Weather services, universities and air-quality groups send up sounding balloons and rarely see the instruments again. They want better sensors than they can afford to throw away, so the sensors must come home. What they need is a small fixed-wing unmanned aircraft. A sounding balloon carries it into the stratosphere, it measures on the way, and it then flies itself back to the launch site. Many sites have no runway, only a clear patch between buildings, so it must come down slowly onto a point.

One person prepares it outdoors, without tools and often in gloves. A hand control must stop the motors whatever the software does. Lights must tell port from starboard. Dealers keep it in a case and do the repairs, so knocked parts must be replaceable.

This is a premium product. Its maker builds weather instruments with a team of fifteen, and assembles by hand. The volume doesn't pay for hard tooling for small parts, and the shop can't cut fibre composites.

| Item | Target or limit |
|---|---|
| Yearly volume | 300 |
| Payload | 120 g: 40 g of weather sensors in the open air, 80 g for the customer |
| Flying mass with payload | at most 1,000 g |
| Span | at most 850 mm |
| Largest packed piece | 800 x 400 x 250 mm |
| Ceiling | 30 km, after a climb of 100 minutes |
| Powered return in still air | 50 km |
| Vertical landing | 2 minutes of hover |
| Balloon | 800 g latex, 30 mm neck |
| Pull on the line at release | 30 N |
| Suspension | must part at no more than 230 N |
| Air | -60 to +40 C, with rain near the ground |

**Design reasoning**

**What the flight asks**

The aircraft has three lives: it hangs for 100 minutes in deep cold, flies home, and hovers for two minutes. I size at the 1,000 g limit, or 9.8 N. The 30 N on the line is then about three times the weight. For the wing I take a 4 g gust, and for landing a 10 g knock.

**Coming down on a point**

A glider with a belly landing is lightest, but it needs a field. A tail-sitter needs legs and topples in wind. Four lift rotors with a fifth for cruise work, but four propellers then stand idle in the airstream all the way home. I choose three: two on the wing that point forward in cruise and tilt up to land, and one fixed upright on the tail boom. Only that one is idle in cruise.

The front rotors sit at x = 95 mm from the nose and 125 mm out, the rear one at 445. The balance point belongs at 25 to 33 percent of the mean chord, x = 184 to 196. With it at 190, each front rotor carries 3.6 N and the rear one 2.7 N. Each gives 5.4 N. Motor torque goes with thrust, so the front pair needs 0.055 x 3.6 / 5.4 = 0.037 N m. That is under the 0.055 peak but over the 0.03 continuous rating. At my estimated 790 g it is 0.029.

Each thrust line crosses its tilt axis, so thrust puts no torque on the tilt servo. The drive's own weight asks about 0.005 N m of the 0.3 rated. What does load the joint is the gyroscopic couple, so the milled cage straddles the servo, splined on one side and on a ball bearing on the other. Travel is 102 degrees. At 103.6 a rim on the cage meets the servo's case, before the propeller can reach the nacelle.

There is no rudder. Unequal thrust steers in cruise and unequal tilt steers in hover.

**Wing, tail and the case**

A span of 730 mm with chords tapering from about 180 to 109 mm gives 0.11 m². At 1,000 g and a lift coefficient of 1.0 it stalls near 12 m/s, which leaves room below a 21 m/s cruise. The tailplane, 304 mm across and some 390 mm behind the balance point, gives a tail volume of about 0.6.

With its wing fixed, the aircraft won't go in the case. A separate one-piece wing would, but it would lie across the pod between the hatch and the boards, so each wing plugs on by itself. A 6 x 4 mm carbon tube, 280 mm long, passes through the pod. At 4 g each wing lifts 19.6 N about 120 mm outboard of the root: 2,350 N mm / 17 mm³ = 138 MPa, easy for carbon. Two pegs take the twist, and a sprung nylon arm hooks into the pod. A finger frees it from the open hatch. The rear peg stands 2 mm higher, so a wing fits its own side only. Power and signals join in the same push, through an XT30 and a ten-way plug.

Ailerons and elevator move 20 degrees each way. At 26 m/s an aileron of 226 x 47 mm asks about 0.05 N m at its hinge, with an assumed moment coefficient of 0.25. Through a 20 mm horn and an 11 mm arm that is 0.03 N m at a servo rated 0.1. Twice the airspeed asks 0.11, just over that rating but under the 0.2 peak.

**Hanging by the tail**

Hung level, the aircraft would be let go flat and without speed. At 30 km the air has about 0.018 kg/m³, so the stall speed rises eightfold, to some 100 m/s. Hung by the tail, it leaves already in a dive. Whether the pull-out stays within 4 g has to be worked out.

A hot wire would release it, but needs renewing each flight. A hook held by a servo works against the line all the way up. I use a 2 mm steel pin across the line's ring. The load lies across its stroke, so holding costs nothing. The ring sits in a 2.4 mm fork, with the pin in double shear. With 30 N on the line and a friction factor of 1.1, a 4 mm crank needs 33 x 4 = 132 N mm, or 0.13 N m; the servo is rated 0.16 and peaks at 0.32. Its 120 degrees draw the pin 6.9 mm, clear of the gap. A skid leads the freed ring past the elevator's linkage. The balloon's 30 mm neck is gathered and bound on a 22 mm plug.

**Foam, nylon and a little metal**

Laminated shells would be stiff and light, but 300 sets by hand is too much for fifteen people. Pod, wings and tail are moulded bead foam from cheap tools. This asks for 1.5 degrees of draft, 3 at the pod's seam, and trailing edges no thinner than 3 mm. A thinned foam hinge wouldn't fill, so glass-fibre tape makes the hinges.

Foam holds no screw. Where pod, wings and tail bolt or plug together, there is a sintered nylon piece, mostly with 1.2 mm walls. Nylon needs no tool, so sockets, posts and the wing latch come free in one piece. Aluminium is kept for the motor cages, pivot spacers, boom collar and probe. The trays are laser-cut plywood. The carbon boom, 12 x 10 mm, arrives cut, notched and drilled.

**Watt-hours and wires**

Four 18650 cells give 14.8 x 3 = 44 Wh. Going home at 21 m/s takes 0.67 h; at an estimated 36 W that is 24 Wh. I allow 10 for the climb and 6 for the hover, 40 in all. The pack lies in a foam sleeve with an 8 W heater. Its bay is 57 mm longer than the pack, so it slides to set the balance; the customer's 80 g goes behind it.

Three motors at 12.1 A peak draw 36 A, within the pack's 45 A peak. The autopilot has a 5 V converter of its own, so a stalled servo can't starve it. The arming switch opens a gate in the three throttle lines, outside the processor. Wing wires lie in channels in the lower skin, tail leads run inside the boom, and the rear motor's wires run along its top.

**Building and mending**

Trays, boom socket and nose frame go into the port half of the pod, then the starboard half closes on them. The complete boom slides in behind and is locked by two dog-point screws. The wings are finished on the bench. In the field: spar, wings, pack, hatch. A dealer can change a wing, a nacelle or, after cutting the sealant round its leads, the whole tail.

**Against the brief**

- Volume: the processes suit 300 a year. Cost isn't worked out.
- Payload: 80 g in the 56 mm behind the present pack, met. Of the 40 g in the nose, thermistor and probe stand outside, but the rest sits behind flush slots, so open air isn't shown for it. If its air changes too slowly, the humidity sensor must move outside. Sliding the pack aft eats into the customer's room.
- Mass: 710 g with the weather sensors, 790 g with everything, met as an estimate with the present pack. Foam at 150 g/L would add about 100 g, still inside. It would also bring the balance point close to the 33 percent limit when there is no payload, even with the pack right forward; that is to be tested. Such foam would leave 110 g for what the larger pack adds.
- Span: 730 mm, met.
- Packing: the body is 705 x 304 x 179 mm with its probe, a wing about 346 x 260 mm. Met.
- Repair: nose cap, wings, nacelles and tail can be replaced. The pod's halves are glued, so there it's missed: a crushed pod means a new one. I have it stocked as a bonded spare, with sockets, trays, wired power board, receiver, aerial and arming switch in place, so that a dealer only moves the rest across; its price has to be worked out.
- Balloon: the 30 mm neck binds onto its plug, met.
- Tool-free preparation, motor stop, lights (red to port, white to starboard): met. Working the wing latch, the line's small ring and the 3.5 mm stop button, 11 mm from the aerial, in gloves is to be tested; the button may need a larger cap.
- Ceiling and climb: to be tested, once the helium fill for 1,000 g at 5 m/s is worked out. The 10 Wh is only 6 W on average; both heaters running throughout would take more than that alone.
- Return of 50 km: missed in the worst case, otherwise to be tested. On paper it leaves 4 Wh in reserve, less whatever the climb takes beyond its 10. With both heaters (10.5 W) on throughout the climb and the hover at 20 A, the flight takes 17.5 + 24 + 9.9 = 51 Wh against 44, before the electronics' share of the climb and any heating on the way home. The pack needs larger cells, and the front of the hatch, which this pack all but touches, must make room for them. Their capacity, peak current, mass, balance and room in the bay have to be worked out.
- Hover: thrust is met at 1,000 g. Motor heat is to be tested there, and so is current: two minutes at the 20 A I allow for would use the whole reserve. Unless their maker allows the front motors 0.037 N m for that long, they must be larger.
- Landing on a point: accuracy in wind is to be tested. The 10 g knock has yet to be worked out for pod and boom socket.
- Release at 30 N: met on torque, to be tested cold.
- Suspension: not shown. The cord is ordered to part under 230 N, but ordinary 1.5 mm nylon often holds more. The supplier must state its highest breaking load, or a weaker cord must replace it. Whether the release housing outlasts it is to be tested.
- Cold and rain: to be tested, foam and hinge tape above all.

One weakness lies outside the table. The short line is handy at launch, but on the climb the sensors sit in the wake of balloon and airframe. The line, some 130 mm as drawn, must become much longer; how long has to be worked out. Temperatures taken on the way up need checking against a free-hanging sensor.

I haven't yet put the larger pack and its hatch into the model that follows. They hold up release, since an aircraft that runs flat in the hover drops between buildings; the price of the spare pod doesn't.

design.py (build123d, millimetres) builds the pieces and their assembly, and ends with product, the parts list, where each made piece names the folder of its shop programs. Its other words: bodies: what moves as one, the first standing still; joins: how the copies of a body hold; joints: a tree, each at 0 in the pose drawn; after: joints that move first; holds_by: the pair that keeps a setting, or hand, or load; loops: pins that close a linkage; cables: drawn only; order: each copy with the way it comes from, and how far; show: about six seconds of the product at work; stands: false if it is held, hung or bolted down; comes_out: pulls right out; along: threaded on before the wire is fixed; yearly: how many are made in a year; spec: the ratings, loads, sizes and flows of such a product; drives: what moves each axis; tools: tool points with their payload; balances: it walks, flies, swims or balances. Part 1 of 4:

FILE: design.py
import functools
import math
from bisect import bisect
from itertools import accumulate

from build123d import *


# Sizes are in the aircraft's axes: x aft of the nose, y to starboard, z up from the wing's chord plane.
DRAFT, SEAM_DRAFT = 1.5, 3
SKIN = 1.2  # wall of the sintered and printed shells
GLUE = 0.1  # bond line
EDGE = 0.3  # chamfer of turned edges
M2_CLEAR, M3_CLEAR, TAPPING_CLEAR, TAPPING_PILOT, SMALL_PILOT = 2.4, 3.4, 2.6, 1.7, 1.2

# Pod: station, half width, keel, crown, height of the widest line, fullness
POD_ROWS = [
    (0, 14, -14, 3, -5, 2.8), (2, 22, -20, 7, -5, 2.9), (6, 28, -27, 11, -4, 3), (16, 33, -36, 15, -4, 3.2), (32, 35, -43, 20, -3, 3.4),
    (60, 38, -47, 25, -2, 3.4), (100, 41, -50, 30, 0, 3.3), (140, 44, -50, 34, 0, 3.1), (200, 44, -50, 35, 0, 3.1), (250, 41, -46, 33, 0, 3),
    (285, 34, -39, 26, -3, 2.8), (320, 23, -29, 13, -7, 2.4), (352, 11, -21, 1, -10, 2)]
CAP_STATIONS, CAP_END, POD_END = (0, 0.8, 2, 4, 7, 11, 16), 16, 352
POD_WALL, LEDGE, SOCKET_RIB_Y = 4, 3.2, 36
WEATHER_BAY_END, BAYS = 30, ((34, 163), (168, 282))  # weather stack, battery, avionics
WEATHER_WAY, WAY_H, SEAL = (26, -17), 5, (4, 7)  # the weather stack's cable passes beside the battery, and a foam strip shuts its notch
NOSE_FRAME, FRAME_RIM, NOSE_SCREWS, NOSE_FLOOR = (21.5, 24), 3, (23, -9), 1.5
FRAME_TOP = -14  # the low frame between the bays
HATCH_LINE = [(31, 45), (39, 10), (108, 10), (134, 19), (262, 19), (274, 45)]
HATCH_GAP, HATCH_HOLLOW = 0.3, (59, 250)
HATCH_GRIP, HATCH_GRIP_X = (24, 7, 9), 246  # the rib that finger and thumb lift the hatch by
TONGUE, TONGUE_X = (22, 18, 1.5), 45
MAGNET_D, MAGNET_H, MAGNET_PAD, MAGNET_SPOTS = 5, 2, 12, ((176, 30), (246, 26.5))
VENT, VENT_HALF_WIDTH, DRAIN = (24.5, 29.5), 7, 3  # the weather bay's air outlet and the battery bay's drain, in the keel
STATIC_SLOT, STATIC_SLOTS_X, STATIC_SLOT_Y = (12, 1.6), (8.5, 12), 27  # flush in the flanks, where neither ram air nor rain comes in
STRAP_SPAN, STRAP_T = (112, 134), 0.8  # thickness
PROBE_ROOT, PROBE_SPLAY, PROBE_LENGTH, PROBE_D, PROBE_BORE, PROBE_SOCKET = (2, -13, 0), 15, 59, 3, 2, 22
PROBE_TAIL, HOSE, HOSE_GRIP, HOSE_BEND = 12, (2.5, 4), 5, 7  # the probe is a pitot tube, with a hose to its sensor
BEAD_ROOT, BEAD_STEM, BEAD_LEAD, BEAD_D = (-2, 11, -2), (2, 6), (0.2, 15), 0.8  # the air thermistor stands free on its bare leads
DECK_X, DECK_SLOPE, DECK_COVER = 300, 20, (38, 24, 9)
GPS, GPS_X, DECK_FITTINGS = (18, 18, 5), 7, (-12, 5.5)

# Wing
SEMISPAN, WING_ROOT, WING_LE, WING_TE, LE_SWEEP, TE_SWEEP = 365, 45, 132, 322, 5, 8.25
WING_THICKNESS, WING_CAMBER = 0.095, 0.025
TE_THICKNESS, TAIL_BLUNT = 3, 3  # the least wall that the foam fills, and so blunter noses on the thin tail surfaces
TIP_ROWS = [(350, 0, 1), (355, 10, 0.93), (359, 28, 0.8), (362.5, 50, 0.6), (SEMISPAN, 72, 0.38)]  # station, chord cut away, share of the thickness
TIP_START, LENS_END, LIGHT_AT = TIP_ROWS[0][0], 198, (184, 1.8)
LENS_HOLLOW = (1.5, -0.5, 0.6), 0.7  # shift and share of the thickness of the inner form
LIGHT_BOARD, LIGHT_BOARD_R, LIGHT_PITCH = (18, 6, 1), 1, 3
SPAR_X, SPAR_Z, SPAR_D, SPAR_LENGTH, SLEEVE_D, SLEEVE_END = 193, 3, 6, 280, 7, 265
SPAR_BORE, SPAR_SEAT, SPAR_PLAY, SPAR_STOP = 4, 6.2, 0.5, 10
LOCATORS = (175, 257)  # slots left by the blades that steady the core rod in the mould
ROOT_BLOCK = [(161, 45), (161, 48), (166, 53), (202, 55), (208, 61), (240, 59), (253, 48), (253, 45)]
RIB_T, SOCKET_X, SOCKET_H, SOCKET_DEPTH, SOCKET_RIM, FAIRING_START = 2, (167, 249), 12, 12, 3.4, 15
PEGS, PEG_D, PEG_LENGTH = ((173, SPAR_Z), (243, SPAR_Z + 2)), 4, 8  # the rear peg stands high, so a wing fits its own side only
LATCH_X, LATCH_T, LATCH_W, BARB, LATCH_PLAY = 204, 1.5, 8.4, 1.4, 0.4
CATCH_DEPTH, CATCH_T, BARB_LENGTH = 20, 1.6, 5.5
PLUG_X, PLUG_PITCH, PLUG_ROWS, PLUG_BODY, PLUG_PIN = 232, 2.54, 5, 14, 6  # 2 x 5 crimp housings for servos, light and throttle
MOTOR_PLUG_X, PLUG_PROUD, PLUG_POCKET = 218.5, 6, (211.5, 240.5, 58.5)  # an XT30 feeds the motor; both plugs stand out of the root
CHANNEL_ROOF = 0.8
FORK, FORK_POCKET = (206, 110), ((203.5, 123), 7.5)  # where the wire channels part
MAIN_CHANNEL = [(222, 50), (222, 64), FORK]
NACELLE_CHANNEL = [FORK, (201, 125), (158, 125)]
SERVO_CHANNEL = [FORK, (208, 142), (214, 165), (215, 180)]
LIGHT_CHANNEL = [FORK, (208, 142), (184, 164), (184, 346)]
SERVO_PLUG, TILT_PLUG_X = (11, 5.6, 3.4), 136  # three-way in-line connector, 1.25 pitch, mated

# Control surfaces
AILERON_SPAN, AILERON_CHORD, HORN_Y, END_GAP = (86, 312), 47, 200, 6
ELEVATOR_HALF, ELEVATOR_X = 118, 612
HINGE_GAP, HINGE_SINK, BEVEL, BEVEL_LAND, THROW = 1.4, 0.5, 26, 2, 20
TAPE_W, TAPE_T = 12, 0.3
HORN_DROP, HORN_T, HORN_ROOT_T, HORN_FOOT = 20, 1.5, 3.2, (14, 9, 1.2)
HORN_TONGUE, HORN_PLATE_T = 8, 1  # the tongue goes through the foam into a plate on the upper skin
AILERON_LINK = {"servo_z": -7, "foot": (15, -9.2), "slope": 7}  # from the hinge line: servo shaft, middle of the horn's foot, fall of the skin
ELEVATOR_LINK = {"servo_z": -12.2, "foot": (14, -4.6), "slope": 3}
ROD_REACH, ROD_D, ROD_BEND, ROD_JOG, ROD_TAIL = 35, 1.2, 1.8, 5.4, 4.5
ROD_THREAD, ROD_PITCH, ROD_TRIM = 10, 0.25, 2  # M1.2: the clevis screws 2 each way to trim the surface
CLEVIS_LENGTH, CLEVIS_W, CLEVIS_GRIP, LINK_PIN_D, LINK_PIN_LENGTH = 15, 4.2, 8, 1.5, 4
ARM_HOLE, HORN_HOLE, CLEVIS_HOLE = 1.4, 1.6, 1.46
ROD_LEG = ROD_REACH - CLEVIS_LENGTH + CLEVIS_GRIP - ROD_TRIM
SERVO, SERVO_NOSE, SERVO_TAB, SERVO_TAB_Z, SERVO_TAB_T = (20, 8.5, 18), 5, 4.2, -5.5, 1.2  # 20 x 8.5 micro servo
SERVO_HOLE, ARM, ARM_T, ARM_Z = 2.2, 11, 1.2, 4.55

# Nacelles and rotors
NACELLE_Y, TILT_X, TILT_Z, TILT_RANGE = 125, 95, 4, 102
TILT_SERVO, TILT_NOSE, TILT_BOSS, TILT_SCREWS = (32, 12, 18), 6, 12, (21, 5.5)  # length, height, width
SPLINE_D, SPLINE_ROOT, SPLINE_TEETH, SPLINE_END, SPLINE_PLAY = 4, 3.4, 12, 15.6, 0.04
CAGE_IN, CAGE_OUT, CAGE_BACK, CAGE_FACE, CAGE_D, CAGE_HOLE, CHEEK_W = 13, 16, 10, 13, 25, 6, 12  # walls and hole
CAGE_STOP, CAGE_RECESS = 9.2, 20  # the rim round the screws' heads meets the servo's case before the propeller meets the nacelle
PIVOT_BEARING, PIVOT_FLANGE, PIVOT_SEAT, SHIM_T = (3, 6, 2.5), (7.2, 0.6), 5.99, 1.2  # MF63ZZ
SPACER_D, SPACER_NOSE, SPACER_BORE, SPACER_LENGTH = 9, (4.2, 0.5), 3.1, CAGE_IN - PIVOT_FLANGE[1] - TILT_SERVO[2] / 2
NOTCH_END, POST_X, POST_Y, POST_D = 163, 170, 11.5, 5
SADDLE = [(135, 17), (173, 17), (185, 8)]
ARM_OUTSIDE = [(111, -3.2), (123, -3.2), (157, -8.2), (168, -8.2), (180, -6), (180, 13), (164, 13), (123, 11.2), (111, 11.2)]  # from the side
ARM_INSIDE = [(110, -2), (123, -2), (157, -7), (164, -7), (164, 11.8), (123, 10), (110, 10)]
ARM_RIBS = {3: [(120, 11), (126, 12.5), (164, 14.2), (183, 14.6), (183, 13.3), (164, 12.4)], 8.8: [(120, 11), (126, 12.5), (150, 13.5), (163, 12.6), (150, 12)]}
POST_FOOT = -4.2
ESC, ESC_X, ESC_VENT = (27, 13, 4.5), 143, (16, 7)  # an oval vent lies under each front controller
MOTOR_D, MOTOR_H, MOTOR_BASE, MOTOR_PCD, SHAFT_D, SHAFT_LENGTH = 24.5, 13.5, 3.4, 12, 5, 12.5  # 2004 outrunner, 4 x M2 on a 12 circle, M5 shaft
MOTOR_BEARING, MOTOR_BEARING_Z = (3, 7, 3), (1.6, 7.6)  # 683ZZ
PROP_D, PROP_PITCH, HUB_D, HUB_H = 127, 76, 11, 6
BLADE_ROWS = [(4, 6, 2.4), (12, 9, 1.8), (22, 13, 1.4), (33, 14, 1.2), (44, 13, 1), (54, 10.5, 0.9), (60, 7.5, 0.8), (PROP_D / 2 - 0.1, 3, 0.6)]  # radius, chord, thickness
PROP_REST = (29, 135, 37)

# Boom and tail
BOOM_Z, BOOM_D, BOOM_BORE, BOOM_SPAN = -10, 12, 10, (300, 563)
BOOM_SOCKET_D, BOOM_KEY, COLLAR_D, COLLAR_LENGTH, KEY_SCREW_D = 15, (304, 330, 11, 3), 21, 12, 2.5  # socket, key and screws
COLLAR_BORE, COLLAR_TAPER, KEY_SCREW_AT, KEY_SCREW_LENGTH, KEY_DOG = 15.2, (7, 17.2), 4, 6, 1.5
COLLAR_X, COLLAR_NOTCH = POD_END + 0.5, 3  # the notch seats on a lug of the socket, which sets and clocks the collar
BOOM_NOTCH, FRONT_KEY, TAIL_KEY, BOOM_END_PLAY = (2.2, 4), 1.8, 2.1, 0.25  # a notch in each end of the boom takes a key in the floor of its socket
REAR_X, REAR_TOP, REAR_MOUNT_D, CLAMP_GAP, CLAMP_SCREW_Y, CLAMP_EAR = 445, 17, 22, 0.8, 8.3, 3
CROSS_BOLT_X, BOLT_SEATS = 496.5, (-17.5, -2.2)
REAR_PLUG, REAR_PLUG_X = (18, 11.8, 5.4), 392  # MR30, mated, tied on top of the boom
MOTOR_WIRE_WAY, MOTOR_WIRE_Z, POTTING = (2.6, 2.4), 1.3, (337, 346)  # half width and roof of the way over the boom socket
WIRE_SLOT, TAIL_WIRES_X = (9, 4.5), 507
HOUSING_PLAN, HOUSING_Z, LID_Z = [(491, 6), (499, 19.5), (535, 19.5), (544, 8)], (-17.5, 2.6), -1
LID_SCREWS, LEAD_NOTCH, HOUSING_DRAIN = ((499, -10.5), (536, 10)), (-11, 1.4, 3), (-9, -15.4, 1.6)  # y, width and depth; y, z and bore
RELEASE_SERVO_SIZE, RELEASE_SERVO_AT, RELEASE_HEATER = (23.5, 8, 17), (523, 13.5, -17.5), (18, 7)
CRANK, CRANK_T, CRANK_Z, CRANK_NOSE, RELEASE_SWING = 4, 2.5, 7, 2.2, 60  # the arm's face lies CRANK_Z under the servo
PIN_Z, PIN_D, PIN_LEAD, PIN_GUIDE = -28, 2, 0.4, 2.2
SPOOL_D, SPOOL_COLLAR, SPOOL_GROOVE, SPOOL_BORE, SPOOL_RIM, FORK_GAP, FORK_CHEEK = 6, 1.2, 4, 6.2, 1.1, 2.4, 3.5
RELEASE_PLUG, TAIL_PLUGS_X = (11, 8.1, 3.4), 520  # five-way in-line connector, 1.25 pitch, mated
TAIL_Z, TAIL_LE, TAIL_TE, TAIL_SEMISPAN, TAIL_SWEEP, TAIL_THICKNESS = 6, 546, 645, 152, 9, 0.065
TAIL_POST, TAIL_SEAT, FIN_SEAT, CRADLE = (575, 9), (553, 604, 13), 11, 2.4
SKID_W, SKID_Z = 4, -20  # it leads the freed ring past the elevator's arm and rod
STIFFENER_X, STIFFENER = 588, (1.2, 240, 3)
FIN_ROOT, FIN_TIP, FIN_TOP, FIN_THICKNESS, FIN_RELIEF = (553, 633), (608, 650), 128, 0.075, 24

# Inside the pod
BATTERY_TRAY_Z, TRAY_Z, TRAY_T = -37.5, -32.5, 1.5
BATTERY_TRAY, AVIONICS_TRAY = [(55, 23), (160, 30)], [(171, 32), (250, 28)]  # station and half width of their ends
BATTERY, BATTERY_R, BATTERY_X, HEATER_T = (72, 37, 37), 9.3, 71, 0.4  # 2 x 2 cells 18650; the pack slides under its strap to set the balance
JACKET_T, JACKET_LENGTH = 3, 71
BATTERY_STRAP, BATTERY_STRAP_X, STRAP_FOOT, STRAP_LEAN = (16, 1), 86, 16, 30
STACK_X, STACK_HOLES, BOARD_T, BOARD_R, BOARD_HOLE, INLET_SPOTS = 222, 30.5, 1.6, 3, 3.2, [(-46, -18), (-46, 18)]
SPACER_H, STANDOFF_H, GROMMET_D, GROMMET_LIP, GROMMET_HOLE = 4, 8, 6, 2, 4
POWER_BOARD, AUTOPILOT_BOARD = (-51, 39, 23), (-27, 27, 21)  # from, to and half width, about the middle of the stack
POWER_PLUGS = {"battery": (-45, 0), "heater": (-33.6, -19), "link": (-33, 19), "motor": (-3.5, 19.5), "servos": (8, 20.5), "rear": (33, -19), "elevator": (35, -6), "release": (35, 5)}  # motor and servos on both sides
AUTOPILOT_PLUGS = {"right": (0, 17), "left": (0, -17), "link": (-27, 7), "weather": (-27, -7), "gps": (27, 0), "radio": (27, 13), "rear": (27, -13), "switch": (13, -6)}
GH_PITCH = 1.25  # JST GH sockets; their pins count along the board's x, turned by these angles
POWER_TURNS = {"heater": 180, "link": 0, "elevator": -90, "release": -90}
AUTOPILOT_TURNS = {"right": 0, "left": 180, "link": -90, "weather": -90, "gps": 90, "radio": 90, "rear": 90, "switch": -90}
PAD_HOLE, SERVO_PAD_PITCH, SERVO_PAD_HOLE, XT60_HOLE = 1.5, 2, 0.7, 4.5  # plated holes for the looms and the battery socket
XT30, XT30_PITCH = (10.2, 5.2, 10, 6, 6.5), 5  # width, thickness, length and depth of the male shell, grip of the female
XT60, XT60_PITCH = (15.5, 8.1, 16, 7.5, 8.2), 7.2
WEATHER_AT, WEATHER_BOARD, WEATHER_SPOTS = (9, 0, -14), (38, 22), [(16, 0), (-16, 0)]
WEATHER_PLUGS, BEAD_PAD_PITCH = {"autopilot": (-7.5, 7), "thermistor": (15.5, 7)}, 2.5
AIRSPEED_AT, AIRSPEED, AIRSPEED_PORT, AIRSPEED_PORTS = (6.5, 4.4), (11, 7, 3.6), (3, 6), [(3.1, -0.9), (-3.1, 0.7)]  # XGZP6897D; its second port is open to the bay
RADIO = (20, 13, 4)
BATTERY_WIRE, POWER_WIRE, PHASE_WIRE, CORE = 3.4, 1.6, 1.3, 0.8

# Balloon: station and radius of the filled envelope, on the axis of its line
RING_BORE, RING_WIRE, LINE_D = 8, 1.2, 1.5
PLUG_START, NECK_PLUG, NECK_FLANGE, NECK_BORE, NECK_FLOOR = 668, (22, 46), (24, 3), 18, 3  # the 30 mm neck is gathered on it
NECK_STEM, NECK_EYE, NECK_GROOVES, NECK_GROOVE, NECK_LEAD = (7, 7), (2.5, 3), (14, 30), (3, 0.8), 0.8
LATEX, BINDING, WAIST_START = 0.4, 1.4, 730
ENVELOPE = [(757, 7.5), (772, 18), (812, 35), (850, 48), (897, 62), (950, 83), (1000, 118), (1050, 182), (1113, 268), (1197, 368), (1267, 444), (1388, 558), (1503, 644), (1626, 711), (1756, 758)]
BALLOON_CENTRE, BALLOON_R = 1955, 784

NOSE_HEIGHT = 55.4  # the probe's mouth is the lowest point
HANG = Location(Plane(origin=(0, 0, NOSE_HEIGHT), x_dir=(0, 0, 1), z_dir=(0, 1, 0)))
LOW, HIGH = (Align.CENTER, Align.CENTER, Align.MIN), (Align.CENTER, Align.CENTER, Align.MAX)
SIDE = Plane.XZ  # sketches of the side view; a negative extrusion goes to starboard
CUT = Mode.SUBTRACT


def sin(degrees):
    return math.sin(math.radians(degrees))


def cos(degrees):
    return math.cos(math.radians(degrees))


def tan(degrees):
    return math.tan(math.radians(degrees))


class Span(BaseSketchObject):
    """A rectangle between its edges."""

    def __init__(self, u0, u1, v0, v1, radius=0, mode=Mode.ADD):
        face = Face.make_rect(abs(u1 - u0), abs(v1 - v0)).moved(Pos((u0 + u1) / 2, (v0 + v1) / 2))
        super().__init__(face.fillet_2d(radius, face.vertices()) if radius else face, 0, None, mode)


class Outline(BaseSketchObject):
    """A polygon with rounded corners; mirrored closes a half outline about the first axis."""

    def __init__(self, points, radius=0, mirrored=False, mode=Mode.ADD):
        points = [*points, *((u, -v) for u, v in reversed(points))] if mirrored else list(points)
        area = sum(a[0] * b[1] - b[0] * a[1] for a, b in zip(points, points[1:] + points[:1]))
        face = Face(Wire.make_polygon(points if area > 0 else points[::-1]))
        super().__init__(face.fillet_2d(radius, face.vertices()) if radius else face, 0, None, mode)


class Block(BasePartObject):
    """A box between its faces."""

    def __init__(self, x0, x1, y0, y1, z0, z1, mode=Mode.ADD):
        super().__init__(Solid.make_box(x1 - x0, y1 - y0, z1 - z0, Plane((x0, y0, z0))), mode=mode)


class Round(BasePartObject):
    """A cylinder, or a cone if d_end is given, between the middles of its ends."""

    def __init__(self, start, end, d, d_end=None, mode=Mode.ADD):
        way = Vector(end) - Vector(start)
        plane = Plane(start, z_dir=way)
        super().__init__(Solid.make_cone(d / 2, d_end / 2, way.length, plane) if d_end else Solid.make_cylinder(d / 2, way.length, plane), mode=mode)


def rounded_path(points, radius):
    with BuildLine() as path:
        FilletPolyline(*points, radius=radius)
    return path.wire()


def port(place):
    """The mirrored place, for a piece that is symmetric about its own XZ plane."""
    plane = Plane(place)
    origin, x_dir, z_dir = (Vector(v.X, -v.Y, v.Z) for v in (plane.origin, plane.x_dir, plane.z_dir))
    return Location(Plane(origin, x_dir, z_dir))


def both(*places):
    return [*places, *map(port, places)]


def to_port(shape):
    with BuildPart() as part:
        add(shape)
        mirror(about=Plane.XZ, mode=Mode.REPLACE)
    return part.part


# ---------------------------------------------------------------- outer forms

def pod_row(x):
    """Half width, keel, crown, widest line and fullness at a station, on curves that never overshoot the rows."""
    k = min(max(bisect([row[0] for row in POD_ROWS], x) - 1, 0), len(POD_ROWS) - 2)
    rates = [[(v - u) / (b[0] - a[0]) for u, v in zip(a, b)] for a, b in zip(POD_ROWS, POD_ROWS[1:])]
    slopes = [rates[0], *([2 * p * q / (p + q) if p * q > 0 else 0 for p, q in zip(a, b)] for a, b in zip(rates, rates[1:])), rates[-1]]
    h = POD_ROWS[k + 1][0] - POD_ROWS[k][0]
    t = (x - POD_ROWS[k][0]) / h
    return [(1 + 2 * t) * (1 - t) ** 2 * a + t * (1 - t) ** 2 * h * p + t * t * (3 - 2 * t) * b + t * t * (t - 1) * h * q
            for a, b, p, q in zip(POD_ROWS[k], POD_ROWS[k + 1], slopes[k], slopes[k + 1])][1:]


def pod_section(x, grow=0, whole=False, shift=0):
    """The starboard half of the pod's section, or all of it. Keel and crown leave the seam at the draft angle."""
    half, keel, crown, mid, belly = pod_row(x)
    half, keel, crown, lean, fine = half + grow, keel - grow, crown + grow, tan(SEAM_DRAFT), []
    for k in range(401):
        angle = 180 * k / 400 - 90
        power, high = (belly, keel - mid) if angle < 0 else (1 + belly / 2, crown - mid)
        out = abs(cos(angle)) ** (2 / power) if 0 < k < 400 else 0
        fine.append(Vector(x + shift, half * out, mid + (high - math.copysign(lean * half * out, high)) * abs(sin(angle)) ** (2 / power)))
    run = [0, *accumulate((b - a).length for a, b in zip(fine, fine[1:]))]
    spots = [(bisect(run, s := run[-1] * k / 12) - 1, s) for k in range(1, 12)]
    points = [fine[0], *(fine[i] + (fine[i + 1] - fine[i]) * ((s - run[i]) / (run[i + 1] - run[i])) for i, s in spots), fine[-1]]
    side = Edge.make_spline(points, [Vector(0, way, lean).normalized() * (run[-1] / 12) for way in (1, -1)], parameters=list(range(13)), scale=False)
    return Wire([side, side.mirror(Plane.XZ) if whole else Edge.make_line(fine[-1], fine[0])])


@functools.cache
def pod_form(start=CAP_END, end=POD_END, grow=0, whole=False):
    steps = max(round((end - start) / 16), 2)
    return Solid.make_loft([pod_section(start + (end - start) * k / steps, grow, whole) for k in range(steps + 1)])


def skin_height(s, chord, thickness, camber, side, blunt=0):
    """Height of the upper (1) or lower (-1) skin of a four-digit aerofoil at the share s of its chord."""
    half = 5 * thickness * chord * (0.2969 * s**0.5 - 0.126 * s - 0.3516 * s**2 + 0.2843 * s**3 - 0.1036 * s**4) + s * TE_THICKNESS / 2 + blunt * s**0.5 * (1 - s) ** 12
    return camber * chord * (1 - ((s - 0.4) / (0.4 if s < 0.4 else 0.6)) ** 2) + side * half


def aerofoil(y, nose, tail, thickness, camber=0, z=0, grow=0, blunt=0):
    shares = [(1 - cos(13 * k)) / (1 - cos(13 * 12)) for k in range(-12, 13)]
    points = [Vector(nose + s * (tail - nose), y, z + skin_height(s, tail - nose, thickness, camber, 1 if k > 12 else -1, blunt)) for k, s in enumerate(shares)]
    ways = [(points[min(k + 1, 24)] - points[max(k - 1, 0)]).normalized() for k in range(25)]
    points = [p + Vector(-way.Z, 0, way.X) * grow for p, way in zip(points, ways)]
    return Wire([Edge.make_spline(points, parameters=list(range(25))), Edge.make_line(points[-1], points[0])])


def wing_edges(y):
    return WING_LE + y * tan(LE_SWEEP), WING_TE - y * tan(TE_SWEEP)


def wing_skin(x, y, side):
    nose, tail = wing_edges(y)
    return skin_height((x - nose) / (tail - nose), tail - nose, WING_THICKNESS, WING_CAMBER, side)


def wing_section(y, grow=0, trim=0, thin=1):
    nose, tail = wing_edges(y)
    share = thin * (tail - nose) / (tail - trim - nose)
    return aerofoil(y, nose, tail - trim, WING_THICKNESS * share, WING_CAMBER * share, grow=grow)


@functools.cache
def wing_form(inner, outer, grow=0):
    return Solid.make_loft([wing_section(inner, grow), wing_section(outer, grow)], ruled=True)


@functools.cache
def tip_form():
    return Solid.make_loft([wing_section(y, trim=trim, thin=thin) for y, trim, thin in TIP_ROWS])


@functools.cache
def tail_form():
    return Solid.make_loft([aerofoil(y, TAIL_LE + abs(y) * tan(TAIL_SWEEP), TAIL_TE, TAIL_THICKNESS, z=TAIL_Z, blunt=TAIL_BLUNT) for y in (-TAIL_SEMISPAN, 0, TAIL_SEMISPAN)], ruled=True)


# ---------------------------------------------------------------- places

def aileron_hinge_point(y):
    x = wing_edges(y)[1] - AILERON_CHORD
    return Vector(x, y, wing_skin(x, y, 1) - HINGE_SINK)


def hinge_frame(start, end, y):
    """At the horn: x aft, y along the hinge line, z up."""
    along = (end - start).normalized()
    aft = along.cross(Vector(0, 0, 1)).normalized()
    return Location(Plane(start + along * ((y - start.Y) / along.Y), aft, aft.cross(along)))


def linkage(hinge, servo_z, **_):
    """Places of the servo, its arm, the rod, the clevis and its pin."""
    rise = -HORN_DROP - (servo_z - ARM)
    slant = math.degrees(math.asin(rise / ROD_REACH))
    x = -ROD_REACH * cos(slant)
    servo = hinge * Pos(x, ROD_JOG / 2 - ARM_Z, servo_z) * TO_STARBOARD
    return {"servo": servo, "arm": servo * Rot(0, 0, 90), "rod": hinge * Pos(x, 0, servo_z - ARM) * Rot(0, -slant, 0) * TO_STARBOARD,
            "clevis": hinge * Pos(0, 0, -HORN_DROP) * Rot(0, -slant, 0), "pin": hinge * Pos(0, -LINK_PIN_LENGTH / 2, -HORN_DROP) * TO_STARBOARD}


def horn_plate(hinge, foot, slope, **_):
    """Place of the plate that backs a horn."""
    return hinge * Rot(0, slope, 0) * Pos(foot[0], 0, 0)


def circle_of(count, d, start=45):
    return [(d / 2 * cos(start + 360 * k / count), d / 2 * sin(start + 360 * k / count)) for k in range(count)]


TO_STARBOARD, TO_PORT, TO_AFT, TO_NOSE, FLIP = Rot(-90, 0, 0), Rot(90, 0, 0), Rot(0, 90, 0), Rot(0, -90, 0), Rot(180, 0, 0)  # where a piece's z points
AILERON_HINGE = hinge_frame(*map(aileron_hinge_point, AILERON_SPAN), HORN_Y)
ELEVATOR_HINGE = Pos(ELEVATOR_X, 0, TAIL_Z + skin_height((ELEVATOR_X - TAIL_LE) / (TAIL_TE - TAIL_LE), TAIL_TE - TAIL_LE, TAIL_THICKNESS, 0, 1) - HINGE_SINK)
AILERON_TAPE, ELEVATOR_TAPE = AILERON_SPAN[1] - AILERON_SPAN[0] - 2, 2 * ELEVATOR_HALF - 2
AILERON_MIDDLE = (sum(AILERON_SPAN) / 2 - HORN_Y) / cos(TE_SWEEP)
AILERON_PARTS, ELEVATOR_PARTS = linkage(AILERON_HINGE, **AILERON_LINK), linkage(ELEVATOR_HINGE, **ELEVATOR_LINK)
TILT = Pos(TILT_X, NACELLE_Y, TILT_Z) * TO_STARBOARD
CAGE_TANGENT = math.degrees(math.atan2(CAGE_OUT, CHEEK_W / 2) - math.acos(CAGE_D / 2 / math.hypot(CAGE_OUT, CHEEK_W / 2)))
FRONT_MOTORS = both(Pos(TILT_X - CAGE_FACE, NACELLE_Y, TILT_Z) * TO_NOSE)
MOTORS = [*FRONT_MOTORS, Pos(REAR_X, 0, BOOM_Z + REAR_TOP)]
RELEASE_AXIS = Pos(*RELEASE_SERVO_AT) * FLIP
RELEASE_SERVO, RELEASE_ARM = RELEASE_AXIS * Rot(0, 0, 180), RELEASE_AXIS * Rot(0, 0, RELEASE_SWING)
PIN_X, PIN_STROKE = RELEASE_SERVO_AT[0] + CRANK * (1 + cos(RELEASE_SWING)) / 2, 2 * CRANK * sin(RELEASE_SWING)
SPOOL_FACE = RELEASE_SERVO_AT[1] - PIN_STROKE / 2 - SPOOL_GROOVE / 2 - SPOOL_COLLAR
PIN_SHANK = SPOOL_FACE + FORK_GAP / 2 + FORK_CHEEK - 0.5
RING_X = PIN_X + (RING_BORE - PIN_D) / 2
PROBE = Pos(*PROBE_ROOT) * Rot(0, 0, PROBE_SPLAY) * TO_NOSE
BEAD = Pos(*BEAD_ROOT) * TO_NOSE
KEY_SCREW_X = COLLAR_X + KEY_SCREW_AT
DECK = Pos(DECK_X, 0, pod_row(DECK_X)[2]) * Rot(0, DECK_SLOPE, 0)
WEATHER = Location(Plane(WEATHER_AT, x_dir=(0, 1, 0), z_dir=(1, 0, 0)))
AIRSPEED_SENSOR = WEATHER * Pos(*AIRSPEED_AT, BOARD_T)
AFT_WALL = Pos(BAYS[1][1], 0, BOOM_Z) * Rot(0, 0, DRAFT)
ESC_SLOPE = math.degrees(math.atan2(ARM_INSIDE[1][1] - ARM_INSIDE[2][1], ARM_INSIDE[2][0] - ARM_INSIDE[1][0]))
FRONT_ESC = Pos(ESC_X, NACELLE_Y, ARM_INSIDE[1][1] - (ESC_X - ARM_INSIDE[1][0]) * tan(ESC_SLOPE)) * Rot(0, ESC_SLOPE, 0)
REAR_ESC, RADIO_PLACE = port(AFT_WALL * Pos(0, 14.5, 3) * TO_NOSE), AFT_WALL * Pos(0, 14.5, 3) * TO_NOSE
POWER = Pos(STACK_X, 0, TRAY_Z + TRAY_T + SPACER_H)
AUTOPILOT = POWER * Pos(0, 0, BOARD_T + STANDOFF_H + GROMMET_LIP)
INLET = POWER * Pos(*POWER_PLUGS["battery"], BOARD_T + XT60[2]) * Rot(0, 0, 90)
MOTOR_PLUG, SIGNAL_PLUG = (Pos(x, WING_ROOT - PLUG_PROUD, SPAR_Z) * TO_PORT * Rot(0, 0, turn) for x, turn in ((MOTOR_PLUG_X, 180), (PLUG_X, 0)))  # their mating faces
STACK_SPOTS = [(x * STACK_HOLES / 2, y * STACK_HOLES / 2) for x in (-1, 1) for y in (-1, 1)]
PACK = Pos(BATTERY_X, 0, BATTERY_TRAY_Z + TRAY_T + JACKET_T + HEATER_T + BATTERY[2] / 2)
JACKET, JACKET_R = (BATTERY[1] + 2 * (HEATER_T + JACKET_T), BATTERY[2] + 2 * (HEATER_T + JACKET_T)), BATTERY_R + HEATER_T + JACKET_T
ROOF_SLOPE = math.degrees(math.atan2(ARM_INSIDE[4][1] - ARM_INSIDE[5][1], ARM_INSIDE[4][0] - ARM_INSIDE[5][0]))
TILT_PLUG = Pos(TILT_PLUG_X, NACELLE_Y, ARM_INSIDE[5][1] + (TILT_PLUG_X - ARM_INSIDE[5][0]) * tan(ROOF_SLOPE)) * Rot(0, -ROOF_SLOPE, 0) * FLIP
CHANNEL_RUN = Vector(SERVO_CHANNEL[2]) - Vector(SERVO_CHANNEL[1])
AILERON_PLUG = Location(Plane(Vector(*SERVO_CHANNEL[1], CHANNEL_ROOF) + CHANNEL_RUN * 0.6, x_dir=CHANNEL_RUN, z_dir=(0, 0, -1)))
LIGHT = Pos(LIGHT_AT[0], TIP_START, LIGHT_AT[1]) * TO_STARBOARD
RELEASE_PLUG_PLACE = Pos(TAIL_PLUGS_X, SKIN - HOUSING_PLAN[1][1], BOOM_Z) * TO_STARBOARD
ELEVATOR_PLUG = Pos(TAIL_PLUGS_X, LEAD_NOTCH[0] - SERVO_PLUG[2] / 2, HOUSING_Z[0] + SKIN + SERVO_PLUG[1] / 2) * TO_STARBOARD
REAR_PLUG_PLACE = Pos(REAR_PLUG_X, 0, BOOM_Z + BOOM_D / 2)


# ---------------------------------------------------------------- pod

def hatch_zone(gap=0):
    """All that lies above the hatch line."""
    with BuildPart() as zone:
        with BuildSketch(SIDE):
            Outline([(x + gap * ((k < 2) - (k > 3)), z) for k, (x, z) in enumerate(HATCH_LINE)])
        extrude(amount=60, both=True)
    return zone.part


def pod_room(start, end):
    """A bay: the inner form between two drafted walls, less the ledges for the trays and the pads for socket and magnets."""
    seat = HATCH_LINE[3][1]
    with BuildPart() as room:
        with BuildSketch(SIDE):
            Span(start, end, -60, 60)
        extrude(amount=-50, taper=DRAFT)
        for z, ((x0, y0), (x1, y1)) in ((BATTERY_TRAY_Z, BATTERY_TRAY), (TRAY_Z, AVIONICS_TRAY)):
            with BuildSketch(Plane.XY.offset(z + TRAY_T + LEDGE)):
                Outline([(x0 - 4, y0 - LEDGE), (x1 + 4, y1 - LEDGE), (x1 + 4, 60), (x0 - 4, 60)])
            extrude(amount=-30, mode=CUT)
        Block(BAYS[0][0] - 1, HATCH_LINE[1][0] + 1, -1, 60, HATCH_LINE[1][1], 60, mode=CUT)  # lip over the hatch's tongue
        Block(BAYS[1][0] - 1, SOCKET_X[1] + SOCKET_RIM, SOCKET_RIB_Y, 60, SPAR_Z - SOCKET_H / 2 - SOCKET_RIM, seat + 1, mode=CUT)
        for x, y in MAGNET_SPOTS:
            Block(x - MAGNET_PAD / 2, x + MAGNET_PAD / 2, y - MAGNET_PAD / 2, 60, seat - MAGNET_H - 4, seat + 1, mode=CUT)
        add(pod_inside(), mode=Mode.INTERSECT)
    return room.part


def pod_inside():
    return pod_form(CAP_END - 4, BAYS[1][1] + 6, -POD_WALL, True)


@functools.cache
def pod_outside():
    """The starboard half with the wing's root fairing, which is thickened round the socket."""
    with BuildPart() as half:
        add(pod_form())
        add(wing_form(FAIRING_START, WING_ROOT))
        with BuildSketch(SIDE.offset(-WING_ROOT)):
            with Locations((sum(SOCKET_X) / 2, SPAR_Z)):
                SlotOverall(SOCKET_X[1] - SOCKET_X[0] + 2 * SOCKET_RIM, SOCKET_H + 2 * SOCKET_RIM)
        extrude(amount=WING_ROOT - FAIRING_START)
    return half.part


@functools.cache
def make_pod_right():
    with BuildPart() as pod:
        add(pod_outside())
        add(hatch_zone(), mode=CUT)
        for start, end in ((0, WEATHER_BAY_END), *BAYS):
            add(pod_room(start, end), mode=CUT)
        with BuildSketch(SIDE):  # over the low frame
            Span(BAYS[0][1] - 4, BAYS[1][0] + 4, FRAME_TOP, 25)
        extrude(amount=-WEATHER_WAY[0] - 2.5, taper=DRAFT, mode=CUT)
        with BuildSketch(SIDE):  # cable notch
            Span(WEATHER_BAY_END - 3, BAYS[0][0] + 3, WEATHER_WAY[1] - WAY_H / 2, WEATHER_WAY[1] + WAY_H / 2)
        extrude(amount=-WEATHER_WAY[0] - 0.6, taper=DRAFT / 2, mode=CUT)
        with BuildSketch(SIDE):  # blind slot for the tongue
            Span(TONGUE_X - TONGUE[0] / 2 - 0.5, HATCH_LINE[1][0] + 1, HATCH_LINE[1][1] - TONGUE[2] - 0.3, HATCH_LINE[1][1] + 0.3)
        extrude(amount=-TONGUE[1] / 2 - 0.3, taper=DRAFT / 2, mode=CUT)
        with BuildSketch(SIDE):
            Span(*VENT, -55, -28)
        extrude(amount=-VENT_HALF_WIDTH, taper=DRAFT, mode=CUT)
        with BuildSketch(SIDE):  # the drain is the bay's lowest point as the aircraft hangs
            Span(BAYS[0][0], BAYS[0][0] + DRAIN, -55, -36)
        extrude(amount=-DRAIN / 2, taper=DRAFT, mode=CUT)
        for z, outline in ((BATTERY_TRAY_Z, BATTERY_TRAY), (TRAY_Z, AVIONICS_TRAY)):  # tray slots
            with BuildSketch(Plane.XY.offset(z)):
                Outline(outline, mirrored=True)
            extrude(amount=TRAY_T, mode=CUT)
        with BuildSketch(SIDE.offset(-WING_ROOT + SOCKET_DEPTH + 6)):  # window for the wing socket
            with Locations((sum(SOCKET_X) / 2, SPAR_Z)):
                SlotOverall(SOCKET_X[1] - SOCKET_X[0] + GLUE, SOCKET_H + GLUE)
        extrude(amount=-SOCKET_DEPTH - 7, mode=CUT)
        Round((BOOM_SPAN[0] - 2, 0, BOOM_Z), (POD_END + 1, 0, BOOM_Z), BOOM_SOCKET_D + GLUE, mode=CUT)
        Round((BAYS[1][1] - 4, 0, BOOM_Z), (BOOM_SPAN[0], 0, BOOM_Z), BOOM_BORE, mode=CUT)
        Block(*BOOM_KEY[:2], -1, BOOM_KEY[2], BOOM_Z - BOOM_KEY[3] / 2, BOOM_Z + BOOM_KEY[3] / 2, mode=CUT)
        Block(BAYS[1][1] - 4, POD_END + 1, -1, MOTOR_WIRE_WAY[0], BOOM_Z, MOTOR_WIRE_WAY[1], mode=CUT)  # way of the rear motor's wires
        with Locations(DECK):
            Block(-DECK_COVER[0] / 2, DECK_COVER[0] / 2, -1, DECK_COVER[1] / 2, -DECK_COVER[2], 5, mode=CUT)
            Block(-DECK_COVER[0] / 2 - 8, DECK_FITTINGS[0] + 5, -1, DECK_COVER[1] / 2 - 3, -DECK_COVER[2] - 9, -DECK_COVER[2], mode=CUT)
        with Locations([(x, y, HATCH_LINE[3][1]) for x, y in MAGNET_SPOTS]):
            Cylinder((MAGNET_D + GLUE) / 2, MAGNET_H, align=HIGH, mode=CUT)
    return pod.part


def make_pod_left():
    return to_port(make_pod_right())


def make_hatch():
    with BuildPart() as hollow:
        with BuildSketch():
            Span(*HATCH_HOLLOW, -50, 50)
        extrude(amount=50, taper=DRAFT * 4)
        for x, y in MAGNET_SPOTS:  # pads for the magnets
            for start, end in ((y - MAGNET_PAD / 2, 50), (-50, MAGNET_PAD / 2 - y)):
                Block(x - MAGNET_PAD / 2, x + MAGNET_PAD / 2, start, end, 0, 50, mode=CUT)
        add(pod_inside(), mode=Mode.INTERSECT)
    with BuildPart() as hatch:
        add(pod_form(whole=True))
        add(hatch_zone(HATCH_GAP), mode=Mode.INTERSECT)
        with BuildSketch(Plane.XY.offset(pod_row(HATCH_GRIP_X)[2] + HATCH_GRIP[2])):
            with Locations((HATCH_GRIP_X, 0)):
                SlotOverall(*HATCH_GRIP[:2])
        extrude(amount=-HATCH_GRIP[2] - 3, taper=-DRAFT)
        add(hollow.part, mode=CUT)
        with Locations([(x, side * y, HATCH_LINE[3][1]) for x, y in MAGNET_SPOTS for side in (1, -1)]):
            Cylinder((MAGNET_D + GLUE) / 2, MAGNET_H, align=LOW, mode=CUT)
    return hatch.part


def make_hatch_tongue():
    with BuildPart() as tongue:
        with BuildSketch():
            RectangleRounded(*TONGUE[:2], 3)
        extrude(amount=TONGUE[2])
    return tongue.part


def make_hatch_strap():
    with BuildPart() as strap:
        add(pod_form(*STRAP_SPAN, STRAP_T, True))
        add(pod_form(STRAP_SPAN[0] - 2, STRAP_SPAN[1] + 2, 0, True), mode=CUT)
    return strap.part


def make_nose_cap():
    outside = Solid.make_loft([pod_section(x, whole=True) for x in CAP_STATIONS])
    inside = Solid.make_loft([pod_section(x, -SKIN, True, SKIN) for x in (*CAP_STATIONS[:-1], CAP_END - 2 * SKIN)])
    with BuildPart() as posts:
        with Locations(WEATHER), Locations(WEATHER_SPOTS):
            Cylinder(POST_D / 2, WEATHER_AT[0] - 1.6 * SKIN, align=HIGH)
            Cylinder(TAPPING_PILOT / 2, 5.6, align=HIGH, mode=CUT)
    side, z = NOSE_SCREWS
    with BuildPart() as pockets:  # round the two screws that hold it
        for y in (-side, side):
            Round((0, y, z), (CAP_END, y, z), 7)
        add(outside, mode=Mode.INTERSECT)
    with BuildPart() as cap:
        add(outside)
        add(inside, mode=CUT)
        add(pockets.part)
        for grow, start, mode in ((-POD_WALL - 1.6, CAP_END - 1, Mode.ADD), (-POD_WALL - 1.6 - SKIN, CAP_END - 3, CUT)):  # spigot
            extrude(Face(pod_section(CAP_END + 4, grow, True, start - CAP_END - 4)), amount=CAP_END + 5 - start, dir=(1, 0, 0), mode=mode)
        add(posts.part)
        for y in (-side, side):
            Round((CAP_END - 4, y, z), (NOSE_FRAME[0], y, z), 7)
            Round((0, y, z), (NOSE_FRAME[0] - NOSE_FLOOR, y, z), 4.8, mode=CUT)
            Round((0, y, z), (NOSE_FRAME[0], y, z), TAPPING_CLEAR, mode=CUT)
        with Locations(PROBE):
            Round((0, 0, -4), (0, 0, PROBE_SOCKET), 9, PROBE_D + 1.8)
            Round((0, 0, -6), (0, 0, PROBE_SOCKET), PROBE_D + GLUE, mode=CUT)
        with Locations(BEAD):
            Round((0, 0, -BEAD_STEM[1]), (0, 0, 0), BEAD_STEM[0] + 2 * SKIN)
            Round((0, 0, -BEAD_STEM[1] - 1), (0, 0, 0), BEAD_STEM[0] + GLUE, mode=CUT)
        with BuildSketch(SIDE.offset(-STATIC_SLOT_Y), SIDE.offset(STATIC_SLOT_Y + 10)):
            with Locations([(x, POD_ROWS[2][4]) for x in STATIC_SLOTS_X]):
                SlotOverall(*STATIC_SLOT, 90)
        extrude(amount=-10, mode=CUT)
        Round((-1, 0, POD_ROWS[0][4]), (2 * SKIN, 0, POD_ROWS[0][4]), 1.2, mode=CUT)  # drain
    return cap.part


def make_nose_frame():
    """The pod's halves close on it, and the nose cap is screwed to it."""
    (start, end), (side, z) = NOSE_FRAME, NOSE_SCREWS
    with BuildPart() as frame:
        Block(start, end, -50, 50, -50, 50)
        add(pod_inside(), mode=Mode.INTERSECT)
        extrude(Face(pod_section(start, -POD_WALL - FRAME_RIM, True, -1)), amount=end - start + 2, dir=(1, 0, 0), mode=CUT)
        for y in (-side, side):
            Block(start, end, *sorted((y, y + math.copysign(5, y))), z - 2, z + 2)
            Round((start, y, z), (WEATHER_BAY_END - 2, y, z), POST_D)
            Round((start, y, z), (WEATHER_BAY_END, y, z), TAPPING_PILOT, mode=CUT)
    return frame.part


def make_probe_tube():
    with BuildPart() as tube:
        Round((0, 0, -PROBE_TAIL), (0, 0, PROBE_LENGTH), PROBE_D)
        Hole(PROBE_BORE / 2)
    return tube.part


def make_air_thermistor():
    with BuildPart() as bead:
        Cylinder(BEAD_STEM[0] / 2, BEAD_STEM[1], align=HIGH)
        with GridLocations(2 * BEAD_LEAD[0], 0, 2, 1):
            Cylinder(BEAD_LEAD[0] / 2, BEAD_LEAD[1], align=LOW)
        Round((0, 0, BEAD_LEAD[1]), (0, 0, BEAD_LEAD[1] + 2 * BEAD_D), BEAD_D)
    return bead.part


def make_pitot_hose():
    """From the probe's tail, round behind the weather board, to the sensor's port."""
    tip = (AIRSPEED_SENSOR * Pos(*AIRSPEED_PORTS[0], AIRSPEED[2] + AIRSPEED_PORT[1])).position
    turn = tip.X + HOSE_BEND
    start, corner = ((PROBE * Pos(0, 0, z)).position for z in (HOSE_GRIP - PROBE_TAIL, (PROBE_ROOT[0] - turn) / cos(PROBE_SPLAY)))
    path = rounded_path([start, corner, Vector(turn, tip.Y, tip.Z), tip - Vector(HOSE_GRIP, 0, 0)], HOSE_BEND)
    with BuildPart() as hose:
        with BuildSketch(Plane(path @ 0, z_dir=path % 0)):
            Circle(HOSE[1] / 2)
            Circle(HOSE[0] / 2, mode=CUT)
        sweep(path=path)
    return hose.part


def make_deck_cover():
    length, width, depth = DECK_COVER
    with BuildPart() as cover:
        Block(-length / 2, length / 2, -width / 2, width / 2, -depth, 5)
        add(DECK.inverse() * pod_form(whole=True), mode=Mode.INTERSECT)
        with Locations((GPS_X, 0, -depth)):
            Box(GPS[0] + 0.4, GPS[1] + 0.4, GPS[2] + 0.3, align=LOW, mode=CUT)
        Block(-length / 2 + SKIN, GPS_X, -GPS[1] / 2 - 0.2, GPS[1] / 2 + 0.2, -depth, -depth + GPS[2] + 0.3, mode=CUT)
        for side, d in ((1, 4), (-1, 6)):  # aerial, arming switch
            with Locations((DECK_FITTINGS[0], side * DECK_FITTINGS[1], -2)):
                Cylinder((d + GLUE) / 2, depth, mode=CUT)
    return cover.part


def make_battery_tray():
    with BuildPart() as tray:
        with BuildSketch():
            Outline(BATTERY_TRAY, 2, mirrored=True)
            with Locations((BATTERY_STRAP_X, 0)), GridLocations(0, 2 * (STRAP_FOOT + BATTERY_STRAP[1]), 1, 2):
                RectangleRounded(BATTERY_STRAP[0] + 0.6, 2.6, 0.5, mode=CUT)
            Span(BATTERY_TRAY[0][0] + 5, BATTERY_STRAP_X - 12, -14, 14, 4, mode=CUT)
            Span(BATTERY_STRAP_X + 14, BATTERY_TRAY[1][0] - 36, -17, 17, 4, mode=CUT)
            Span(BATTERY_TRAY[1][0] - 30, BATTERY_TRAY[1][0] - 6, -17, 17, 4, mode=CUT)
        extrude(amount=TRAY_T)
    return tray.part


def make_avionics_tray():
    with BuildPart() as tray:
        with BuildSketch():
            Outline(AVIONICS_TRAY, 2, mirrored=True)
            with Locations((STACK_X, 0)):
                RectangleRounded(20, 34, 6, mode=CUT)
                with Locations(STACK_SPOTS + INLET_SPOTS):
                    Circle(M3_CLEAR / 2, mode=CUT)
            Span(STACK_X + INLET_SPOTS[0][0] + 6, STACK_X - 22, -20, 20, 6, mode=CUT)
        extrude(amount=TRAY_T)
    return tray.part


def plug_windows(play):
    """The outlines of a wing's two plugs, seen from the side."""
    with BuildSketch() as windows:
        with Locations((MOTOR_PLUG_X, SPAR_Z)):
            Rectangle(XT30[0] + play, XT30[1] + play)
        with Locations((PLUG_X, SPAR_Z)):
            Rectangle(PLUG_ROWS * PLUG_PITCH + play, 2 * PLUG_PITCH + play)
    return windows.sketch

@functools.cache
def make_wing_socket_right():
    face, (low, high) = SIDE.offset(-WING_ROOT), (SPAR_Z - SOCKET_H, SPAR_Z + SOCKET_H)
    with BuildPart() as socket:
        with BuildSketch(face):
            with Locations((sum(SOCKET_X) / 2, SPAR_Z)):
                SlotOverall(SOCKET_X[1] - SOCKET_X[0], SOCKET_H)
        extrude(amount=SOCKET_DEPTH)
        with BuildSketch(face.offset(SKIN)):  # cored out between its tubes
            with Locations((sum(SOCKET_X) / 2, SPAR_Z)):
                SlotOverall(SOCKET_X[1] - SOCKET_X[0] - 2, SOCKET_H - 2)
            with Locations(*PEGS):
                Circle(PEG_D / 2 + SKIN, mode=CUT)
            Span(SPAR_X - SPAR_D / 2 - SKIN, SPAR_X + SPAR_D / 2 + SKIN, low, high, mode=CUT)
            Span(MOTOR_PLUG_X - XT30[0] / 2 - SKIN, PEGS[1][0], SPAR_Z - XT30[1] / 2 - SKIN, SPAR_Z + XT30[1] / 2 + SKIN, mode=CUT)
        extrude(amount=SOCKET_DEPTH, mode=CUT)
        with BuildSketch(face):  # the wing's latch hooks behind this rib
            Span(LATCH_X, LATCH_X + CATCH_T, SPAR_Z - SOCKET_H / 2, SPAR_Z + SOCKET_H / 2)
        extrude(amount=CATCH_DEPTH)
        for x, z, d in ((SPAR_X, SPAR_Z, SPAR_SEAT), *((*peg, PEG_D + 0.4) for peg in PEGS)):
            Round((x, WING_ROOT, z), (x, WING_ROOT - SOCKET_DEPTH, z), d, mode=CUT)
            Round((x, WING_ROOT, z), (x, WING_ROOT - 0.6, z), d + 1.2, d, mode=CUT)
        with BuildSketch(face):
            Span(LATCH_X - LATCH_T - BARB - 0.5, LATCH_X + 0.1, SPAR_Z - LATCH_W / 2 - 0.3, SPAR_Z + LATCH_W / 2 + 0.3)
            add(plug_windows(GLUE))
        extrude(amount=CATCH_DEPTH, mode=CUT)
        with BuildSketch(face):  # the plugs slide in here
            add(plug_windows(0.6))
        extrude(amount=PLUG_PROUD, mode=CUT)
    return socket.part


def make_wing_socket_left():
    return to_port(make_wing_socket_right())


def make_boom_socket():
    floor, end = BOOM_SPAN[0] - BOOM_END_PLAY, COLLAR_X + COLLAR_LENGTH - 2
    with BuildPart() as socket:
        Round((BOOM_SPAN[0] - 2, 0, 0), (end, 0, 0), BOOM_SOCKET_D)
        Block(*BOOM_KEY[:2], -BOOM_KEY[2], BOOM_KEY[2], -BOOM_KEY[3] / 2, BOOM_KEY[3] / 2)
        Block(POTTING[1] + 1, COLLAR_X + COLLAR_NOTCH, -COLLAR_NOTCH / 2 + GLUE / 2, COLLAR_NOTCH / 2 - GLUE / 2, 0, COLLAR_D / 2 - 0.5)  # lug for the collar
        Round((floor, 0, 0), (end, 0, 0), BOOM_D + 0.2, mode=CUT)
        chamfer(socket.edges().filter_by(GeomType.CIRCLE).group_by(Axis.X)[-1], 0.3)
        Block(floor, floor + BOOM_NOTCH[1], -FRONT_KEY / 2, FRONT_KEY / 2, -BOOM_D / 2 - 0.5, 0)
        Round((BOOM_SPAN[0] - 2, 0, 0), (end, 0, 0), BOOM_BORE, mode=CUT)
        Round((KEY_SCREW_X, -10, 0), (KEY_SCREW_X, 10, 0), KEY_SCREW_D + 0.7, mode=CUT)
    return socket.part


def make_boom_collar():
    with BuildPart() as collar:
        with BuildSketch(SIDE):
            Outline([(COLLAR_BORE / 2, EDGE), (COLLAR_BORE / 2 + EDGE, 0), (COLLAR_D / 2 - EDGE, 0), (COLLAR_D / 2, EDGE), (COLLAR_D / 2, COLLAR_TAPER[0]),
                     (COLLAR_TAPER[1] / 2, COLLAR_LENGTH), (COLLAR_BORE / 2, COLLAR_LENGTH)])
        revolve(axis=Axis.Z)
        Round((0, -COLLAR_D, KEY_SCREW_AT), (0, COLLAR_D, KEY_SCREW_AT), KEY_SCREW_D, mode=CUT)  # 2 x M2.5
        Block(-COLLAR_D, 0, -COLLAR_NOTCH / 2, COLLAR_NOTCH / 2, 0, COLLAR_NOTCH, mode=CUT)
    return collar.part


# ---------------------------------------------------------------- wings and control surfaces

def hinge_rebate(hinge, slope, half_length, middle=0):
    with BuildPart() as rebate:
        with Locations(hinge * Rot(0, slope, 0)):
            Block(-TAPE_W / 2 - 0.3, TAPE_W / 2 + 0.3, middle - half_length, middle + half_length, -TAPE_T / 2, 4)
    return rebate.part


def surface_zone(hinge, start, end, front):
    """What lies between two stations and behind the line front, which is drawn across the hinge."""
    with BuildPart() as zone:
        with BuildSketch(Plane(hinge * TO_PORT)):
            Outline([*front, (80, front[-1][1]), (80, front[0][1])])
        extrude(amount=160, both=True)
        Block(0, 700, start, end, -50, 50, mode=Mode.INTERSECT)
    return zone.part


def cut_out(hinge, start, end):
    return surface_zone(hinge, start - END_GAP, end + END_GAP, [(-HINGE_GAP / 2 - 5 * tan(DRAFT), 5), (-HINGE_GAP / 2 + 20 * tan(DRAFT), -20)])


def horn_slot(hinge, foot):
    with BuildPart() as slot:
        with BuildSketch(Plane(hinge).offset(1)):
            with Locations((foot[0], 0)):
                Rectangle(HORN_TONGUE + GLUE, HORN_T + GLUE)
        extrude(amount=foot[1] - 2, taper=-DRAFT / 2)
    return slot.part


def control_surface(form, hinge, start, end, foot, slope, **_):
    """The moving part of a wing or tailplane, with its bevelled nose, the hinge's rebate, and the horn's pockets and slot."""
    with BuildPart() as surface:
        add(form)
        add(surface_zone(hinge, start, end, [(HINGE_GAP / 2, 5), (HINGE_GAP / 2, -BEVEL_LAND), (HINGE_GAP / 2 + 20 * tan(BEVEL), -BEVEL_LAND - 20)]), mode=Mode.INTERSECT)
        add(hinge_rebate(hinge, slope, 160), mode=CUT)
        with BuildSketch(Plane(hinge).offset(foot[1])):
            with Locations((foot[0], 0)):
                RectangleRounded(HORN_FOOT[0] + GLUE, HORN_FOOT[1] + GLUE, 1.5)
        extrude(amount=-4, taper=-DRAFT, mode=CUT)
        with BuildSketch(Plane(horn_plate(hinge, foot, slope))):
            RectangleRounded(HORN_FOOT[0] + 0.4, HORN_FOOT[1] + 0.4, 1.5)
        extrude(amount=3, taper=-DRAFT, mode=CUT)
        add(horn_slot(hinge, foot), mode=CUT)
    return surface.part


@functools.cache
def make_wing_right():
    length, width, depth = SERVO
    with BuildPart() as tip:
        add(tip_form())
        Block(0, LENS_END, 0, 400, -20, 20, mode=CUT)
    with BuildPart() as wing:
        add(wing_form(WING_ROOT, TIP_START))
        add(tip.part)
        add(cut_out(AILERON_HINGE, *AILERON_SPAN), mode=CUT)
        add(hinge_rebate(AILERON_HINGE, AILERON_LINK["slope"], AILERON_TAPE / 2 + 1, AILERON_MIDDLE), mode=CUT)
        with BuildSketch():  # notches for the root rib and the nacelle, holes for its posts
            Span(ROOT_BLOCK[0][0], ROOT_BLOCK[-1][0], WING_ROOT - 5, WING_ROOT + RIB_T)
            Span(WING_LE, NOTCH_END, NACELLE_Y - TILT_SERVO[2] / 2, NACELLE_Y + TILT_SERVO[2] / 2, 2)
            with Locations((POST_X, NACELLE_Y)), GridLocations(0, 2 * POST_Y, 1, 2):
                Circle(POST_D / 2 + GLUE)
        extrude(amount=25, both=True, mode=CUT)
        with BuildSketch(Plane.XY.offset(CHANNEL_ROOF)):
            for points, wide in ((MAIN_CHANNEL + NACELLE_CHANNEL[1:], 6), (SERVO_CHANNEL, 2.6), (LIGHT_CHANNEL, 2.2)):
                add(Face(rounded_path(points, 14).offset_2d(wide / 2)))
            with Locations(FORK_POCKET[0]):
                Circle(FORK_POCKET[1])
            with Locations(Pos(AILERON_PLUG.position.X, AILERON_PLUG.position.Y) * Rot(0, 0, CHANNEL_RUN.get_angle(Vector(1, 0)))):
                RectangleRounded(SERVO_PLUG[0] + 2, SERVO_PLUG[1] + 0.6, 1)
            with Locations([(SPAR_X, y) for y in LOCATORS]):
                Rectangle(SLEEVE_D - 0.6, 2.5)
        extrude(amount=10, dir=(0, 0, -1), mode=CUT)
        with BuildSketch(Plane.XY.offset(SPAR_Z + PLUG_PITCH + 1)):  # room behind the plugs and behind the light
            Span(*PLUG_POCKET[:2], WING_ROOT - 2, PLUG_POCKET[2], 2)
        extrude(amount=-16, taper=-DRAFT, mode=CUT)
        with BuildSketch(Plane.XY.offset(LIGHT_AT[1] + 2)):
            Span(LIGHT_AT[0] - 5, LIGHT_AT[0] + 5, TIP_START - 8, TIP_START + 3, 2)
        extrude(amount=-10, taper=-DRAFT, mode=CUT)
        with BuildSketch(Plane(AILERON_PARTS["servo"] * TO_STARBOARD).offset(-width / 2)):  # servo pocket, with slots for its tabs and arm
            Span(-SERVO_NOSE - GLUE, length - SERVO_NOSE + GLUE, 0, depth + GLUE)
            Span(-SERVO_NOSE - SERVO_TAB - 0.3, length - SERVO_NOSE + SERVO_TAB + 0.3, -SERVO_TAB_Z - SERVO_TAB_T - 0.3, -SERVO_TAB_Z + 0.3)
            Span(-8, 8, -ARM_Z - 3, 0)
        extrude(amount=width + 4, mode=CUT)
        Round((SPAR_X, WING_ROOT, SPAR_Z), (SPAR_X, SLEEVE_END, SPAR_Z), SLEEVE_D + GLUE, mode=CUT)
    return wing.part


def make_wing_left():
    return to_port(make_wing_right())


@functools.cache
def make_aileron_right():
    return control_surface(wing_form(WING_ROOT, TIP_START), AILERON_HINGE, *AILERON_SPAN, **AILERON_LINK)


def make_aileron_left():
    return to_port(make_aileron_right())
